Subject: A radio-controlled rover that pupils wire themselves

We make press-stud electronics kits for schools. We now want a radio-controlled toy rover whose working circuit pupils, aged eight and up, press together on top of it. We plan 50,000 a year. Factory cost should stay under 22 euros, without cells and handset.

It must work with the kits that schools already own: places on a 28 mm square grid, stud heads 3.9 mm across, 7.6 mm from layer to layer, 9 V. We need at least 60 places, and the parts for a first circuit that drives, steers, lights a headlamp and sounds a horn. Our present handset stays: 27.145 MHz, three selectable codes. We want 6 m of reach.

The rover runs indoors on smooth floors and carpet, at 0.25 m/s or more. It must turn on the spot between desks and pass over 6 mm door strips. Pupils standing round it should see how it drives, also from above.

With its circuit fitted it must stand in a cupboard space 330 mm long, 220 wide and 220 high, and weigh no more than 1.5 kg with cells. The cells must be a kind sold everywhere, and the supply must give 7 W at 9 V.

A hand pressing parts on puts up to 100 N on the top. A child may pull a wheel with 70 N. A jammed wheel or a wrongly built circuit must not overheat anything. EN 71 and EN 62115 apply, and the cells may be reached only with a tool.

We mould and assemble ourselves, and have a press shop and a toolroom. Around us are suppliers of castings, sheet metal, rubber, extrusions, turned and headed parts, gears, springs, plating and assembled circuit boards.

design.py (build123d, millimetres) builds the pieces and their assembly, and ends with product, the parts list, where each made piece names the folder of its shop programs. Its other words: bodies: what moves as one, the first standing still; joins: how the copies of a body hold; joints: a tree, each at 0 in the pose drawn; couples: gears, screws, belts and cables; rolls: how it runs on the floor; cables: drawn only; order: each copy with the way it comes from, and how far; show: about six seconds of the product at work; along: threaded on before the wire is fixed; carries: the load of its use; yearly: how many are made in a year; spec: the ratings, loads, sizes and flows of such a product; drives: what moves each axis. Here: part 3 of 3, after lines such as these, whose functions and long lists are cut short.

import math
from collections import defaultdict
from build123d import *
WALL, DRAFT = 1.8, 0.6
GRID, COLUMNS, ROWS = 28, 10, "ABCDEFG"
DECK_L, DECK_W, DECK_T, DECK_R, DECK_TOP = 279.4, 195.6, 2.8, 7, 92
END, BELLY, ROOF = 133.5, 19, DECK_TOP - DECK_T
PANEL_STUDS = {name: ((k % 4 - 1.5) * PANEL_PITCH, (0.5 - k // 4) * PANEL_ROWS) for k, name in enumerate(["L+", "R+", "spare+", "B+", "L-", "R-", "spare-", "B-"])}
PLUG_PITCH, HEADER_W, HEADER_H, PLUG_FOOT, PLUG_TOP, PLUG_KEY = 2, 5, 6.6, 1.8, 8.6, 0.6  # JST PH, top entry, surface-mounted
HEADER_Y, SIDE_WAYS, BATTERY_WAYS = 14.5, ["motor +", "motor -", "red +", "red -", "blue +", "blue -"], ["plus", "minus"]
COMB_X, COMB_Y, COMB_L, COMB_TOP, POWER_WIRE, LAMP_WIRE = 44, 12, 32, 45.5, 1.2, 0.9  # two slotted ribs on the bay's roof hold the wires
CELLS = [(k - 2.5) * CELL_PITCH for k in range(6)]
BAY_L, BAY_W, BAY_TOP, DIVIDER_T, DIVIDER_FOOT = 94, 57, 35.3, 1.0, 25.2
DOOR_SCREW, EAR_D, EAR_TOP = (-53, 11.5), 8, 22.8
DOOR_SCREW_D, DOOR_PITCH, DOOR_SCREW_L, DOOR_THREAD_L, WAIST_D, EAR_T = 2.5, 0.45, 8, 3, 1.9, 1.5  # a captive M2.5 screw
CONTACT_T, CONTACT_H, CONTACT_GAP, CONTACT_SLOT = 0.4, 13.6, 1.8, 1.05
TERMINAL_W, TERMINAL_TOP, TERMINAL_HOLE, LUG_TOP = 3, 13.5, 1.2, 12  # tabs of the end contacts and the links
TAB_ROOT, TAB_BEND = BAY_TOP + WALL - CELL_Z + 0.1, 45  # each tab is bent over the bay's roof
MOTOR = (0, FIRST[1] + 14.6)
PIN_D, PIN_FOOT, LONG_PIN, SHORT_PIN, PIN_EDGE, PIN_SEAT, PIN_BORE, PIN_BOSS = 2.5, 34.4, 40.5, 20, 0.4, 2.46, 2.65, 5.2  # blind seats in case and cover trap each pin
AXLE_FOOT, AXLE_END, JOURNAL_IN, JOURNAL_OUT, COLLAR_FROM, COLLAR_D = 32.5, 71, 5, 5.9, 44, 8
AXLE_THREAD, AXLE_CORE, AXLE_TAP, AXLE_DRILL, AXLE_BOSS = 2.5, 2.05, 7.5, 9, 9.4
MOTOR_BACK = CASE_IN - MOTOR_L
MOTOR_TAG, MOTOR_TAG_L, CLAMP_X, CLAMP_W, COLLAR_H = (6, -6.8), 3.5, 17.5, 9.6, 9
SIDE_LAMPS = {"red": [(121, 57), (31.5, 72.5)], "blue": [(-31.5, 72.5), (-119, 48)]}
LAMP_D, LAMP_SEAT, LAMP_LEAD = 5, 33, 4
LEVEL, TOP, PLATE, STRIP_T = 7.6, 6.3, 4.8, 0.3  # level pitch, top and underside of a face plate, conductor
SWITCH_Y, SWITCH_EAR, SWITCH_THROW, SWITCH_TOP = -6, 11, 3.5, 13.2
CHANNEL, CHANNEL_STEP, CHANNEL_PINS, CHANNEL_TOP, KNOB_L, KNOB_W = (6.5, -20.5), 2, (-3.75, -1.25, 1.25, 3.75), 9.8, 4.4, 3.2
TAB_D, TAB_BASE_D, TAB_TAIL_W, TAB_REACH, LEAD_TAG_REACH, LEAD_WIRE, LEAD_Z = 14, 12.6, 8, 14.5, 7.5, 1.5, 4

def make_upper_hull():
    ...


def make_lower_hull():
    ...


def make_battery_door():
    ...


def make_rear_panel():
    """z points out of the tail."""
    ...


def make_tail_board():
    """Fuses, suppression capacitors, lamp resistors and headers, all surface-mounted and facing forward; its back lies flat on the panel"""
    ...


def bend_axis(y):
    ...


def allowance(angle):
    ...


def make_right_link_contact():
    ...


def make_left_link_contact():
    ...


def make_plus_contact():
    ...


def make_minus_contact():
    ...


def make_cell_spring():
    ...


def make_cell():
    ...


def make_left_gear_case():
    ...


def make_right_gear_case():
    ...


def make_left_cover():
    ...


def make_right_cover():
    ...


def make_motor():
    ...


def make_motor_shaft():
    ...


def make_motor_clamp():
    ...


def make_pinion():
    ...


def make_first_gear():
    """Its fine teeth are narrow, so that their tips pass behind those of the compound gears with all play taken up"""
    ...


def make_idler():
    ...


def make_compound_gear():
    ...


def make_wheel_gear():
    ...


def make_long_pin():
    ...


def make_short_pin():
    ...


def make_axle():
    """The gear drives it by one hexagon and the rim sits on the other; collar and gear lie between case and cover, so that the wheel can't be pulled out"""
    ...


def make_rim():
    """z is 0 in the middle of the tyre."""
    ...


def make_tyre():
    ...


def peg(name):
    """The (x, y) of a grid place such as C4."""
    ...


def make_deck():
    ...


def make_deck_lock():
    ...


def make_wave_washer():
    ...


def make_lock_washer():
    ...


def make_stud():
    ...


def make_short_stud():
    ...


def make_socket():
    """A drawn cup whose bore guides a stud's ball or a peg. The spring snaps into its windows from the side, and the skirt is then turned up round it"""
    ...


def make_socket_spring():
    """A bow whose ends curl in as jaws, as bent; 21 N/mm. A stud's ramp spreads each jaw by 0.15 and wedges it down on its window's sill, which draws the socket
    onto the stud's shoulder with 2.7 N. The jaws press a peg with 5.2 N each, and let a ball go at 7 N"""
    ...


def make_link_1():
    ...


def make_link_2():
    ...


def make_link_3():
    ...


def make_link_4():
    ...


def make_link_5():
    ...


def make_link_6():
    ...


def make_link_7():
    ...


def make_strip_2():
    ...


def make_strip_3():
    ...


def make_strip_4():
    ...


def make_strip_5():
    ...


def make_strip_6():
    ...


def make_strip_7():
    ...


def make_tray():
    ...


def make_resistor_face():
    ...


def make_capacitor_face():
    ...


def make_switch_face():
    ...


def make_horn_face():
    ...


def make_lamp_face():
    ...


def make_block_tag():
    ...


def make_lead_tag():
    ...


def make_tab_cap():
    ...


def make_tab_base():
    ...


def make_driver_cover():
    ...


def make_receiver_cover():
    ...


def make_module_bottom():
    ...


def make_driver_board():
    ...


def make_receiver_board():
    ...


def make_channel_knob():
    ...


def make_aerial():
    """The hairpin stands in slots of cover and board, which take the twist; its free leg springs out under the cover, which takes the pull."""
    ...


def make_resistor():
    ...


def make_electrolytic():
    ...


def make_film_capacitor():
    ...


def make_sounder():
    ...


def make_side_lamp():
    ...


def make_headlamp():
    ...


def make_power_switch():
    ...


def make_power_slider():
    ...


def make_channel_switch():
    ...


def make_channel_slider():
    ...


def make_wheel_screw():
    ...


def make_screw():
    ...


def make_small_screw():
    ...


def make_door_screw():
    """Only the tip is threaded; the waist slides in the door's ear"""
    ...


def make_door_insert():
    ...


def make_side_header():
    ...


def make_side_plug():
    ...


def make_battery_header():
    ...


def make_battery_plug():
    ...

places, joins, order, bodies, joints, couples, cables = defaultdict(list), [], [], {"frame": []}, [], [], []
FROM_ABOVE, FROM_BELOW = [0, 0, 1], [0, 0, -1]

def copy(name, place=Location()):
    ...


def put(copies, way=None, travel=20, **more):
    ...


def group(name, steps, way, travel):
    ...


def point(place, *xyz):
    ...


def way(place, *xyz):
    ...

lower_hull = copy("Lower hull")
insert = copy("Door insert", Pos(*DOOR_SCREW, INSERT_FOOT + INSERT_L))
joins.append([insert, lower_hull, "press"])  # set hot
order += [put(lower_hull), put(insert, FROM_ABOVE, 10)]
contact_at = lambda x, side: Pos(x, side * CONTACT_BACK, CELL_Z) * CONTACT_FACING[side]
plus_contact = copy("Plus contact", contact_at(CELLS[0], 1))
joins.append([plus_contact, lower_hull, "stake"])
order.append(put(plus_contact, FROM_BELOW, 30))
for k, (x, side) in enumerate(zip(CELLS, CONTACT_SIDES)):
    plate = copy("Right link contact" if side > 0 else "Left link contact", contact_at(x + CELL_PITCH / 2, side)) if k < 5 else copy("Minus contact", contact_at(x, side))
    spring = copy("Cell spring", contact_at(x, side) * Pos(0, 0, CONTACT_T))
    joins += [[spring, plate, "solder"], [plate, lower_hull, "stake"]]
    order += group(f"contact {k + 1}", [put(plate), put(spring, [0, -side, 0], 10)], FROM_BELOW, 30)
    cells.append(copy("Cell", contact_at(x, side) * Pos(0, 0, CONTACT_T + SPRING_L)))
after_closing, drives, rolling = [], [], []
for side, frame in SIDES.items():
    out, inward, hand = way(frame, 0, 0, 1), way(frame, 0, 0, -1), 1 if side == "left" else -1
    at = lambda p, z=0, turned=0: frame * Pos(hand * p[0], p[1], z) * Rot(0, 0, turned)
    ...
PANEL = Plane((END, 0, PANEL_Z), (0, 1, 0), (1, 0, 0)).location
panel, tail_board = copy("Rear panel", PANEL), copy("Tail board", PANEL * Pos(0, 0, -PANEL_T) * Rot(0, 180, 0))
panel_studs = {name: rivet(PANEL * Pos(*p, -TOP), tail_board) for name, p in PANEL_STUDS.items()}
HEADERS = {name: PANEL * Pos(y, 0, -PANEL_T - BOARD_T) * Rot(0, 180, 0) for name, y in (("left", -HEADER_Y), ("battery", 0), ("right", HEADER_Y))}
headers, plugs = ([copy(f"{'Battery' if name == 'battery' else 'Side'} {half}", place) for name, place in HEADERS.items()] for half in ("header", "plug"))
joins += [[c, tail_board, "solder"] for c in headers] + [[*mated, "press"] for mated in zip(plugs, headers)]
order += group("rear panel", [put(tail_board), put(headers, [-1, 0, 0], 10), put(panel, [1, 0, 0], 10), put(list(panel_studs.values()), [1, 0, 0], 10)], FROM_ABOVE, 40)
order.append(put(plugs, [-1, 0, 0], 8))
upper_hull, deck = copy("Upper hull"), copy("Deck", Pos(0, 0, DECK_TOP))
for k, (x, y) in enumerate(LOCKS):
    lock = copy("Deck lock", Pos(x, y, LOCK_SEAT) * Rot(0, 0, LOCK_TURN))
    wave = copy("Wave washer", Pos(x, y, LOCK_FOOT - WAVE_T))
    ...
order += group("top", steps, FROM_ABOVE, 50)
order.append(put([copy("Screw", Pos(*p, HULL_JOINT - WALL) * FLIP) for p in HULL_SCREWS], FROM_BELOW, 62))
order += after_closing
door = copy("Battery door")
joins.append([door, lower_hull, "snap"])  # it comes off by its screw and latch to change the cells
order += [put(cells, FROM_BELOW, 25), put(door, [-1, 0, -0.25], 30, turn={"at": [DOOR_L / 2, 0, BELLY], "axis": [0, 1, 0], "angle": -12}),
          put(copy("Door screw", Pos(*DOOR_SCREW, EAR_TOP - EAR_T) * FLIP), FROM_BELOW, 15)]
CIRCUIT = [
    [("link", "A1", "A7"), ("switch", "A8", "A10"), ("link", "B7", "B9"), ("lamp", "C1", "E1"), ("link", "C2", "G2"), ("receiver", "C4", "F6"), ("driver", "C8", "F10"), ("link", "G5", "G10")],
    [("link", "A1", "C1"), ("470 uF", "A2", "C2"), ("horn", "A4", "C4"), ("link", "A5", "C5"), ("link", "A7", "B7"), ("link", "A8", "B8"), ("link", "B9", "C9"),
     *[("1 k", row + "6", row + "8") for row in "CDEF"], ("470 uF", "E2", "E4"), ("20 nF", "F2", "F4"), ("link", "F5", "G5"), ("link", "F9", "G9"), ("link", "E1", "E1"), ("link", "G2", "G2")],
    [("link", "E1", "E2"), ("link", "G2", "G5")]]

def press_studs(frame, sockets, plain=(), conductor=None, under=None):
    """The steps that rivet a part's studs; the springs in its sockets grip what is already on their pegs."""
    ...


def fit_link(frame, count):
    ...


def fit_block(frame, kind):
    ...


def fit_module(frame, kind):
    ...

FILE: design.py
for level, parts in enumerate(CIRCUIT):
    for kind, first_peg, last_peg in parts:
        (x0, y0), (x1, y1) = peg(first_peg), peg(last_peg)
        frame = Pos((x0 + x1) / 2, (y0 + y1) / 2, DECK_TOP + level * LEVEL)
        if kind in ("receiver", "driver"):
            steps = fit_module(frame, kind)
        else:
            frame *= Rot(0, 0, math.degrees(math.atan2(y1 - y0, x1 - x0)))
            steps = fit_link(frame, round(math.hypot(x1 - x0, y1 - y0) / GRID) + 1) if kind == "link" else fit_block(frame, kind)
        order += group(f"{kind} {first_peg}-{last_peg}", steps, FROM_ABOVE, 30)

# ---- electrics
# 9 V rail: six AA cells, 2 A at most -> red and black wires -> battery plug -> tail board with its 1.1 A resettable fuse -> studs B+ and B-
#   -> orange lead -> slide switch (on as drawn; the only stop: it cuts all) -> plus rail; the grey lead is the return.
# 5 V rail: the receiver's regulator, 20 mA, for the decoder. The aerial is its only input; a slug-tuned coil sets it to 27.145 MHz.
# Motors: 9 V, 0.3 A running, 0.9 A stalled, 1.5 A for an instant when reversed. Receiver outputs -> 1 k blocks -> one 3 A H-bridge each in the driver,
#   with flyback diodes, input resistors that bear 9 V, and an interlock that stops a side which is told to go both ways
#   -> green and purple (left) or white and yellow (right) leads -> studs -> on the tail board a resettable fuse for each motor, which holds 0.35 A
#   and trips by 0.7 A, so that a stall opens it however the studs are fed -> side plug -> two wires to the motor.
# Side lamps: on each side two red and two blue in series pairs, from the motor's studs through 220 ohms and the same plug.
# Horn, 25 mA: from the plus rail to the receiver's right button output. Headlamp, 60 mA: from the plus rail through the 100 ohms in its leg
#   to the return, lit while the switch is on. There are no brakes, encoders or sensors.
LEADS = {  # colour: finish, peg and turn of the upper tab, stud and turn of the lower tab, coil (first centre, last centre, turns, phase)
    "Orange": ("#f57c14", "A10", -45, "B+", 5, ((136, 60, 85), (137, 46, 72), 3.75, 90)),
    "White": ("#f4f4f0", "C10", 15, "R+", 28, ((148, 28, 98), (144.5, 16, 84), 4, 315)),
    "Yellow": ("#f5dc1e", "D10", 15, "R-", 35, ((145.5, 7, 96), (143, 4, 66), 4.25, 0)),
    "Green": ("#23a04b", "E10", 28, "L+", 47, ((146.5, -14, 96), (142.5, -15, 77), 4, 45)),
    "Purple": ("#2c1e6e", "F10", 30, "L-", 122, ((146, -40, 96), (141.5, -38.5, 68), 4, 0)),
    "Grey": ("#bdbdb2", "G10", 45, "B-", 195, None)}
GREY_RUN = [(142.5, -65, 97), (142, -61, 85), (140, -50, 77), (141, -48, 63), (143, -39, 51), (143, -36, 37), (142, -29, 30), (140, -20, 30), (139, -11, 26), (138, -2, 31)]
COIL_R, OVER_EDGE = 4.2, DECK_L / 2 + 3.5

def cable(d, colour, points):
    """points: (place, direction), or a place alone, which takes the direction from its neighbours."""
    spots = [Vector(p[0] if len(p) == 2 else p) for p in points]
    ways = [Vector(p[1]) if len(p) == 2 else (spots[k + 1] - spots[k]).normalized() + (spots[k] - spots[k - 1]).normalized() for k, p in enumerate(points)]
    cables.append({"d": d, "finish": f"{colour} plastic", "through": [["frame", [round(v, 2) for v in p], [round(v, 3) for v in w.normalized()]] for p, w in zip(spots, ways)]})


def coil(start, end, turns, phase):
    """Quarter turns of a coiled lead, beginning so many degrees on from the side away from the rover."""
    axis = Vector(end) - Vector(start)
    u = (Vector(1, 0, 0) - axis.normalized() * axis.normalized().X).normalized()
    v, count = u.cross(axis.normalized()), round(4 * turns)
    ring = lambda k: u * math.cos(math.radians(phase + 90 * k)) + v * math.sin(math.radians(phase + 90 * k))
    return [(Vector(start) + axis * (k / count) + ring(k) * COIL_R, ring(k + 1) * COIL_R * 2 * math.pi * turns + axis) for k in range(count + 1)]


for colour, (finish, top_peg, top_turn, terminal, rear_turn, coiled) in LEADS.items():
    ends = [Pos(*peg(top_peg), DECK_TOP + LEVEL) * Rot(0, 0, top_turn), PANEL * Pos(*PANEL_STUDS[terminal], LEVEL - TOP) * Rot(0, 0, rear_turn)]
    for frame, under, name in zip(ends, (None, panel_studs[terminal]), ("deck", "tail")):
        up, down = way(frame, 0, 0, 1), way(frame, 0, 0, -1)
        cap, tag, base = (copy(piece, frame) for piece in (f"{colour} tab cap", "Lead tag", f"{colour} tab base"))
        steps = [put(cap), put(tag, down, 10), put(base, down, 10)] + press_studs(frame, [(0, 0)], under=under)
        joins += [[cap, base, "weld"], [steps[-1]["put"][0], tag, "stake"]]
        order += group(f"{colour.lower()} lead, {name} end", steps, up, 15)
    tail = lambda frame, sense: [(point(frame, x, 0, LEAD_Z), way(frame, sense, 0, 0)) for x in (LEAD_TAG_REACH, TAB_REACH + 0.5)[::sense]]
    run = coil(*coiled) if coiled else GREY_RUN
    if coiled and coiled[0][2] < ROOF:  # this coil hangs under the deck
        run.insert(0, (OVER_EDGE, point(ends[0], TAB_REACH + 4, 0, 0)[1], DECK_TOP + 4))
    cable(LEAD_WIRE, finish, tail(ends[0], 1) + run + tail(ends[1], -1))

# looms inside the hull: crimped into their plugs, laid in the combs, and soldered one to a terminal, the lamps' legs under sleeves
FORWARD, BACK = (-1, 0, 0), (1, 0, 0)


def from_plug(name, wire_name):
    ways = BATTERY_WAYS if name == "battery" else SIDE_WAYS
    x = (ways.index(wire_name) - (len(ways) - 1) / 2) * PLUG_PITCH
    return [(point(HEADERS[name], x, 0, PLUG_TOP + run), FORWARD) for run in (0, 16)]


def in_comb(x, y, layer, sense=FORWARD):
    return [((x + run * sense[0], y, BAY_TOP + WALL + 1.7 + layer * POWER_WIRE), sense) for run in (-2, 2)]


eye = Vertex(0, TERMINAL_TOP - TERMINAL_W / 2 - allowance(TAB_BEND), CONTACT_T).rotate(bend_axis(TAB_ROOT), TAB_BEND).center()
cable(POWER_WIRE, "red", from_plug("battery", "plus") + in_comb(COMB_X, 0, 1) + [((CELLS[0] + 16, 6, 46), FORWARD), (point(contact_at(CELLS[0], 1), *eye), (0, 1, -1))])
cable(POWER_WIRE, "black", from_plug("battery", "minus") + in_comb(COMB_X, 0, 0) + [((CELLS[-1] - 10, 10, 49), (0, 1, 0.4)), (point(contact_at(CELLS[-1], 1), *eye), (0.4, 1, -1))])
for side, name in ((-1, "left"), (1, "right")):
    inward, outward, y = (0, -side, 0), (0, side, 0), side * COMB_Y
    tag = lambda x: ((x * MOTOR_TAG[0], side * (MOTOR_BACK - MOTOR_TAG_L + 1), MOTOR[1] + MOTOR_TAG[1] - 0.2), (0, 0, 1))
    leg = lambda p, pole, sense: ((p[0], side * (LAMP_SEAT - 1 - LAMP_LEAD), p[1] + pole * 1.27), sense)
    (red_rear, red_mid), (blue_mid, blue_front) = SIDE_LAMPS.values()
    cable(POWER_WIRE, "red", from_plug(name, "motor +") + in_comb(COMB_X, y, 3) + [tag(1)])
    cable(POWER_WIRE, "black", from_plug(name, "motor -") + in_comb(COMB_X, y, 2) + [tag(-1)])
    cable(LAMP_WIRE, "orange", from_plug(name, "red +") + [((100, side * 14, 56), (0, 0, 1)), ((110, side * 17, 61), BACK), leg(red_rear, 1, outward)])
    cable(LAMP_WIRE, "orange", [leg(red_rear, -1, inward), ((110, side * 20, 57), FORWARD), ((41, side * 19, 73), FORWARD), leg(red_mid, 1, outward)])
    cable(LAMP_WIRE, "black", from_plug(name, "red -") + in_comb(COMB_X, y, 4) + [((30, side * 14, 60), (0, 0, 1)), leg(red_mid, -1, outward)])
    cable(LAMP_WIRE, "blue", from_plug(name, "blue +") + in_comb(COMB_X, y, 1) + [((-31, side * 14, 62), (0, 0, 1)), leg(blue_mid, 1, outward)])
    cable(LAMP_WIRE, "blue", [leg(blue_mid, -1, inward), ((-34, side * 17, 54), (0, 0, -1)), *in_comb(-COMB_X, y, 1), ((-106, side * 17, 49), FORWARD), leg(blue_front, 1, outward)])
    cable(LAMP_WIRE, "black", from_plug(name, "blue -") + in_comb(COMB_X, y, 0) + in_comb(-COMB_X, y, 0) + [((-106, side * 17, 46), FORWARD), leg(blue_front, -1, outward)])

if __name__ == "__main__":
    def copies(name, piece):
        return [place * piece for place in places[name]]

    tray, cap, base, resistor, lamp = make_tray(), make_tab_cap(), make_tab_base(), make_resistor(), make_side_lamp()
    assembly = Compound(children=[
        *copies("Lower hull", make_lower_hull()),  # Lower hull
        *copies("Upper hull", make_upper_hull()),  # Upper hull
        *copies("Rear panel", make_rear_panel()),  # Rear panel
        *copies("Tail board", make_tail_board()),  # Tail board
        *copies("Side header", make_side_header()),  # Side header
        *copies("Side plug", make_side_plug()),  # Side plug
        *copies("Battery header", make_battery_header()),  # Battery header
        *copies("Battery plug", make_battery_plug()),  # Battery plug
        *copies("Battery door", make_battery_door()),  # Battery door
        *copies("Door screw", make_door_screw()),  # Door screw
        *copies("Door insert", make_door_insert()),  # Door insert
        *copies("Right link contact", make_right_link_contact()),  # Right link contact
        *copies("Left link contact", make_left_link_contact()),  # Left link contact
        *copies("Plus contact", make_plus_contact()),  # Plus contact
        *copies("Minus contact", make_minus_contact()),  # Minus contact
        *copies("Cell spring", make_cell_spring()),  # Cell spring
        *copies("Cell", make_cell()),  # Cell
        *copies("Left gear case", make_left_gear_case()),  # Left gear case
        *copies("Right gear case", make_right_gear_case()),  # Right gear case
        *copies("Left cover", make_left_cover()),  # Left cover
        *copies("Right cover", make_right_cover()),  # Right cover
        *copies("Red lamp", lamp),  # Red lamp
        *copies("Blue lamp", lamp),  # Blue lamp
        *copies("Motor", make_motor()),  # Motor
        *copies("Motor shaft", make_motor_shaft()),  # Motor shaft
        *copies("Motor clamp", make_motor_clamp()),  # Motor clamp
        *copies("Pinion", make_pinion()),  # Pinion
        *copies("First gear", make_first_gear()),  # First gear
        *copies("Idler", make_idler()),  # Idler
        *copies("Compound gear", make_compound_gear()),  # Compound gear
        *copies("Wheel gear", make_wheel_gear()),  # Wheel gear
        *copies("Long pin", make_long_pin()),  # Long pin
        *copies("Short pin", make_short_pin()),  # Short pin
        *copies("Axle", make_axle()),  # Axle
        *copies("Rim", make_rim()),  # Rim
        *copies("Tyre", make_tyre()),  # Tyre
        *copies("Wheel screw", make_wheel_screw()),  # Wheel screw
        *copies("Screw", make_screw()),  # Screw
        *copies("Small screw", make_small_screw()),  # Small screw
        *copies("Deck", make_deck()),  # Deck
        *copies("Deck lock", make_deck_lock()),  # Deck lock
        *copies("Wave washer", make_wave_washer()),  # Wave washer
        *copies("Lock washer", make_lock_washer()),  # Lock washer
        *copies("Stud", make_stud()),  # Stud
        *copies("Short stud", make_short_stud()),  # Short stud
        *copies("Socket", make_socket()),  # Socket
        *copies("Socket spring", make_socket_spring()),  # Socket spring
        *copies("Link 1", make_link_1()),  # Link 1
        *copies("Link 2", make_link_2()),  # Link 2
        *copies("Link 3", make_link_3()),  # Link 3
        *copies("Link 4", make_link_4()),  # Link 4
        *copies("Link 5", make_link_5()),  # Link 5
        *copies("Link 6", make_link_6()),  # Link 6
        *copies("Link 7", make_link_7()),  # Link 7
        *copies("Strip 2", make_strip_2()),  # Strip 2
        *copies("Strip 3", make_strip_3()),  # Strip 3
        *copies("Strip 4", make_strip_4()),  # Strip 4
        *copies("Strip 5", make_strip_5()),  # Strip 5
        *copies("Strip 6", make_strip_6()),  # Strip 6
        *copies("Strip 7", make_strip_7()),  # Strip 7
        *copies("Tray", tray),  # Tray
        *copies("Clear tray", tray),  # Clear tray
        *copies("Resistor face", make_resistor_face()),  # Resistor face
        *copies("Capacitor face", make_capacitor_face()),  # Capacitor face
        *copies("Switch face", make_switch_face()),  # Switch face
        *copies("Horn face", make_horn_face()),  # Horn face
        *copies("Lamp face", make_lamp_face()),  # Lamp face
        *copies("Block tag", make_block_tag()),  # Block tag
        *copies("Resistor 1k", resistor),  # Resistor 1k
        *copies("Electrolytic", make_electrolytic()),  # Electrolytic
        *copies("Film capacitor", make_film_capacitor()),  # Film capacitor
        *copies("Sounder", make_sounder()),  # Sounder
        *copies("Headlamp", make_headlamp()),  # Headlamp
        *copies("Power switch", make_power_switch()),  # Power switch
        *copies("Power slider", make_power_slider()),  # Power slider
        *copies("Receiver cover", make_receiver_cover()),  # Receiver cover
        *copies("Receiver board", make_receiver_board()),  # Receiver board
        *copies("Channel switch", make_channel_switch()),  # Channel switch
        *copies("Channel slider", make_channel_slider()),  # Channel slider
        *copies("Channel knob", make_channel_knob()),  # Channel knob
        *copies("Aerial", make_aerial()),  # Aerial
        *copies("Driver cover", make_driver_cover()),  # Driver cover
        *copies("Driver board", make_driver_board()),  # Driver board
        *copies("Module bottom", make_module_bottom()),  # Module bottom
        *copies("Lead tag", make_lead_tag()),  # Lead tag
        *copies("Orange tab cap", cap),  # Orange tab cap
        *copies("Orange tab base", base),  # Orange tab base
        *copies("White tab cap", cap),  # White tab cap
        *copies("White tab base", base),  # White tab base
        *copies("Yellow tab cap", cap),  # Yellow tab cap
        *copies("Yellow tab base", base),  # Yellow tab base
        *copies("Green tab cap", cap),  # Green tab cap
        *copies("Green tab base", base),  # Green tab base
        *copies("Purple tab cap", cap),  # Purple tab cap
        *copies("Purple tab base", base),  # Purple tab base
        *copies("Grey tab cap", cap),  # Grey tab cap
        *copies("Grey tab base", base),  # Grey tab base
    ])

YELLOW, BLUE, RED, GREEN = "#fbd51c plastic", "#2133b0 plastic", "#e3240f plastic", "#17896f plastic"
ACETAL = "acetal (POM)"
MADE = [
    (["Lower hull", "Rear panel", "Battery door", "Left gear case", "Right gear case", "Motor clamp"], "ABS", YELLOW),
    (["Upper hull"], "ABS", "clear"),  # a clear grade, which shows the gears from above
    (["Left cover", "Right cover", "Deck", "Horn face", "Clear tray"], "PC", "clear"),
    (["First gear", "Compound gear"], ACETAL, RED),
    (["Idler", "Wheel gear"], ACETAL, "#232a78 plastic"),
    (["Rim", *[f"Link {n}" for n in range(1, 8)]], "ABS", BLUE),
    (["Tyre"], "TPE", "#5878d4 translucent plastic"),
    (["Deck lock", "Receiver cover"], "ABS", RED),
    (["Driver cover", "Capacitor face", "Switch face"], "ABS", GREEN),
    (["Resistor face"], "ABS", "#fbe23c plastic"),
    (["Tray", "Module bottom"], "ABS", "white plastic"),
    (["Lamp face", "Channel knob"], "ABS", "black plastic"),
    (["Pinion"], "brass C360", "brass"),
    (["Axle"], "cold-heading steel C10C", "nickel"),
    (["Long pin"], "stainless steel 304", "stainless steel"),
    (["Aerial", "Cell spring", "Socket spring"], "spring steel", "nickel"),
    (["Right link contact", "Left link contact", "Plus contact", "Minus contact", "Stud", "Short stud", "Socket"], "brass C260", "nickel"),
    (["Block tag", "Lead tag", *[f"Strip {n}" for n in range(2, 8)]], "brass C260", "brass"),
    (["Receiver board", "Driver board"], "FR4", "green"),
    (["Tail board"], "FR4", "red")]
pieces = {name: {"folder": name.lower().replace(" ", "_"), "material": material, "finish": finish} for names, material, finish in MADE for name in names}
pieces |= {f"{colour} tab {half}": {"folder": f"tab_{half}", "material": "ABS", "finish": f"{lead[0]} plastic"} for colour, lead in LEADS.items() for half in ("cap", "base")}
for name in ("Stud", "Short stud", "Socket", "Right link contact", "Left link contact", "Plus contact", "Minus contact"):
    pieces[name]["set"] = True
pieces["Socket spring"]["flexible"] = True
pieces["Axle"]["threads"] = [{"male": False, "d": AXLE_THREAD, "pitch": 0.45, "from": [0, 0, AXLE_END], "to": [0, 0, AXLE_END - AXLE_TAP]}]
pieces["Battery door"]["threads"] = [{"male": False, "d": DOOR_SCREW_D, "pitch": DOOR_PITCH, "from": [*DOOR_SCREW, EAR_TOP - EAR_T], "to": [*DOOR_SCREW, EAR_TOP]}]
MOTOR_UNIT, POWER_UNIT, CHANNEL_UNIT = "brushed DC motor FC-260 9 V 3 W, knurled shaft", "slide switch SPST 30 V 2 A", "slide switch SP3T 30 V 0.3 A"
pieces |= {
    "Motor": {"bought": MOTOR_UNIT, "finish": "zinc steel", "grams": 31},
    "Motor shaft": {"bought": MOTOR_UNIT, "finish": "steel", "grams": 0.8},
    "Power switch": {"bought": POWER_UNIT, "finish": "nickel", "grams": 1.5},
    "Power slider": {"bought": POWER_UNIT, "finish": "black plastic", "grams": 0.1},
    "Channel switch": {"bought": CHANNEL_UNIT, "finish": "nickel", "grams": 0.7},
    "Channel slider": {"bought": CHANNEL_UNIT, "finish": "black plastic", "grams": 0.05},
    "Resistor 1k": {"bought": "resistor 1 kohm 0.5 W", "finish": "#3c96d2 paint", "grams": 0.3},
    "Electrolytic": {"bought": "non-polar electrolytic capacitor 470 uF 16 V, 10 x 20", "finish": "black plastic", "grams": 2.5},
    "Film capacitor": {"bought": "film capacitor 0.02 uF 100 V", "finish": "#1f5a14 plastic", "grams": 0.4},
    "Sounder": {"bought": "magnetic buzzer 12 mm 9 V 30 mA, pins 7.6 apart", "finish": "black plastic", "grams": 2},
    "Headlamp": {"bought": "white LED 5 mm 3.2 V 100 mA, with a 100 ohm 1 W resistor, 2.5 x 6.5, soldered into one leg", "finish": "clear", "grams": 0.6},
    "Red lamp": {"bought": "red LED 5 mm 2 V 20 mA", "finish": "red plastic", "grams": 0.3},
    "Blue lamp": {"bought": "blue LED 5 mm 3 V 20 mA", "finish": "#7fc8f5 plastic", "grams": 0.3},
    "Lock washer": {"bought": "plain washer 2.8 x 10 x 0.8", "material": "steel", "finish": "zinc steel", "grams": 0.45},
    "Wave washer": {"bought": "light wave spring washer 6.3 x 10 x 0.15, two waves, free height 1.1, 12 N/mm", "material": "spring steel", "finish": "blackened steel", "grams": 0.07},
    "Side header": {"bought": "JST PH header B6B-PH-SM4-TB, 2 A", "finish": "white plastic", "grams": 0.6},
    "Side plug": {"bought": "JST PH plug PHR-6 with crimped contacts, 2 A", "finish": "white plastic", "grams": 0.4},
    "Battery header": {"bought": "JST PH header B2B-PH-SM4-TB, 2 A", "finish": "white plastic", "grams": 0.3},
    "Battery plug": {"bought": "JST PH plug PHR-2 with crimped contacts, 2 A", "finish": "white plastic", "grams": 0.15},
    "Door screw": {"bought": "captive pan head screw M2.5x8, thread 3 long", "material": "steel", "finish": "zinc steel", "grams": 0.45,
                   "threads": [{"male": True, "d": DOOR_SCREW_D, "pitch": DOOR_PITCH, "from": [0, 0, DOOR_THREAD_L - DOOR_SCREW_L], "to": [0, 0, -DOOR_SCREW_L]}]},
    "Door insert": {"bought": "INSERT M2.5x4"},
    "Cell": {"bought": "CELL AA"},
    "Short pin": {"bought": f"ISO2338 {PIN_D}x{SHORT_PIN}"},
    "Wheel screw": {"bought": "ISO7045 M2.5x8"},  # with a nylon locking patch on its thread
    "Screw": {"bought": "TAPPING 2.6x8"},
    "Small screw": {"bought": "TAPPING 2.2x6.5"}}


product = {
    "name": "Radio-controlled press-stud circuit",
    "yearly": 50000,
    "pieces": pieces,
    "bodies": bodies,
    "joins": joins,
    "joints": joints,
    "couples": couples,
    "drives": drives,
    "rolls": {"along": [-1, 0, 0], "wheels": rolling},  # it also turns on the spot, with the two sides run against each other
    "cables": cables,
    "order": order,
    "show": [{"light": True, "seconds": 0.3},
             {"move": {"channel switch": -CHANNEL_STEP}, "seconds": 0.4},
             {"move": {"roll": 600}, "seconds": 2.4},
             {"move": {"roll": 0}, "seconds": 2.4},
             {"move": {"power switch": SWITCH_THROW}, "seconds": 0.4},
             {"light": False, "seconds": 0.2}],
    "carries": [{"on": ["Deck-1"], "newtons": 100}],  # a hand that presses parts on; no payload is rated
    "spec": {"size": [None, DECK_W, None], "volts": 9, "watts": 7,
             "loads": [{"joint": drive["joint"], "newton_metres": drive["peak"]} for drive in drives] + [{"on": "Rim-1", "newtons": 70, "way": [0, -1, 0]}],  # stall, and a child's pull on a wheel
             "grams": 1350},
}
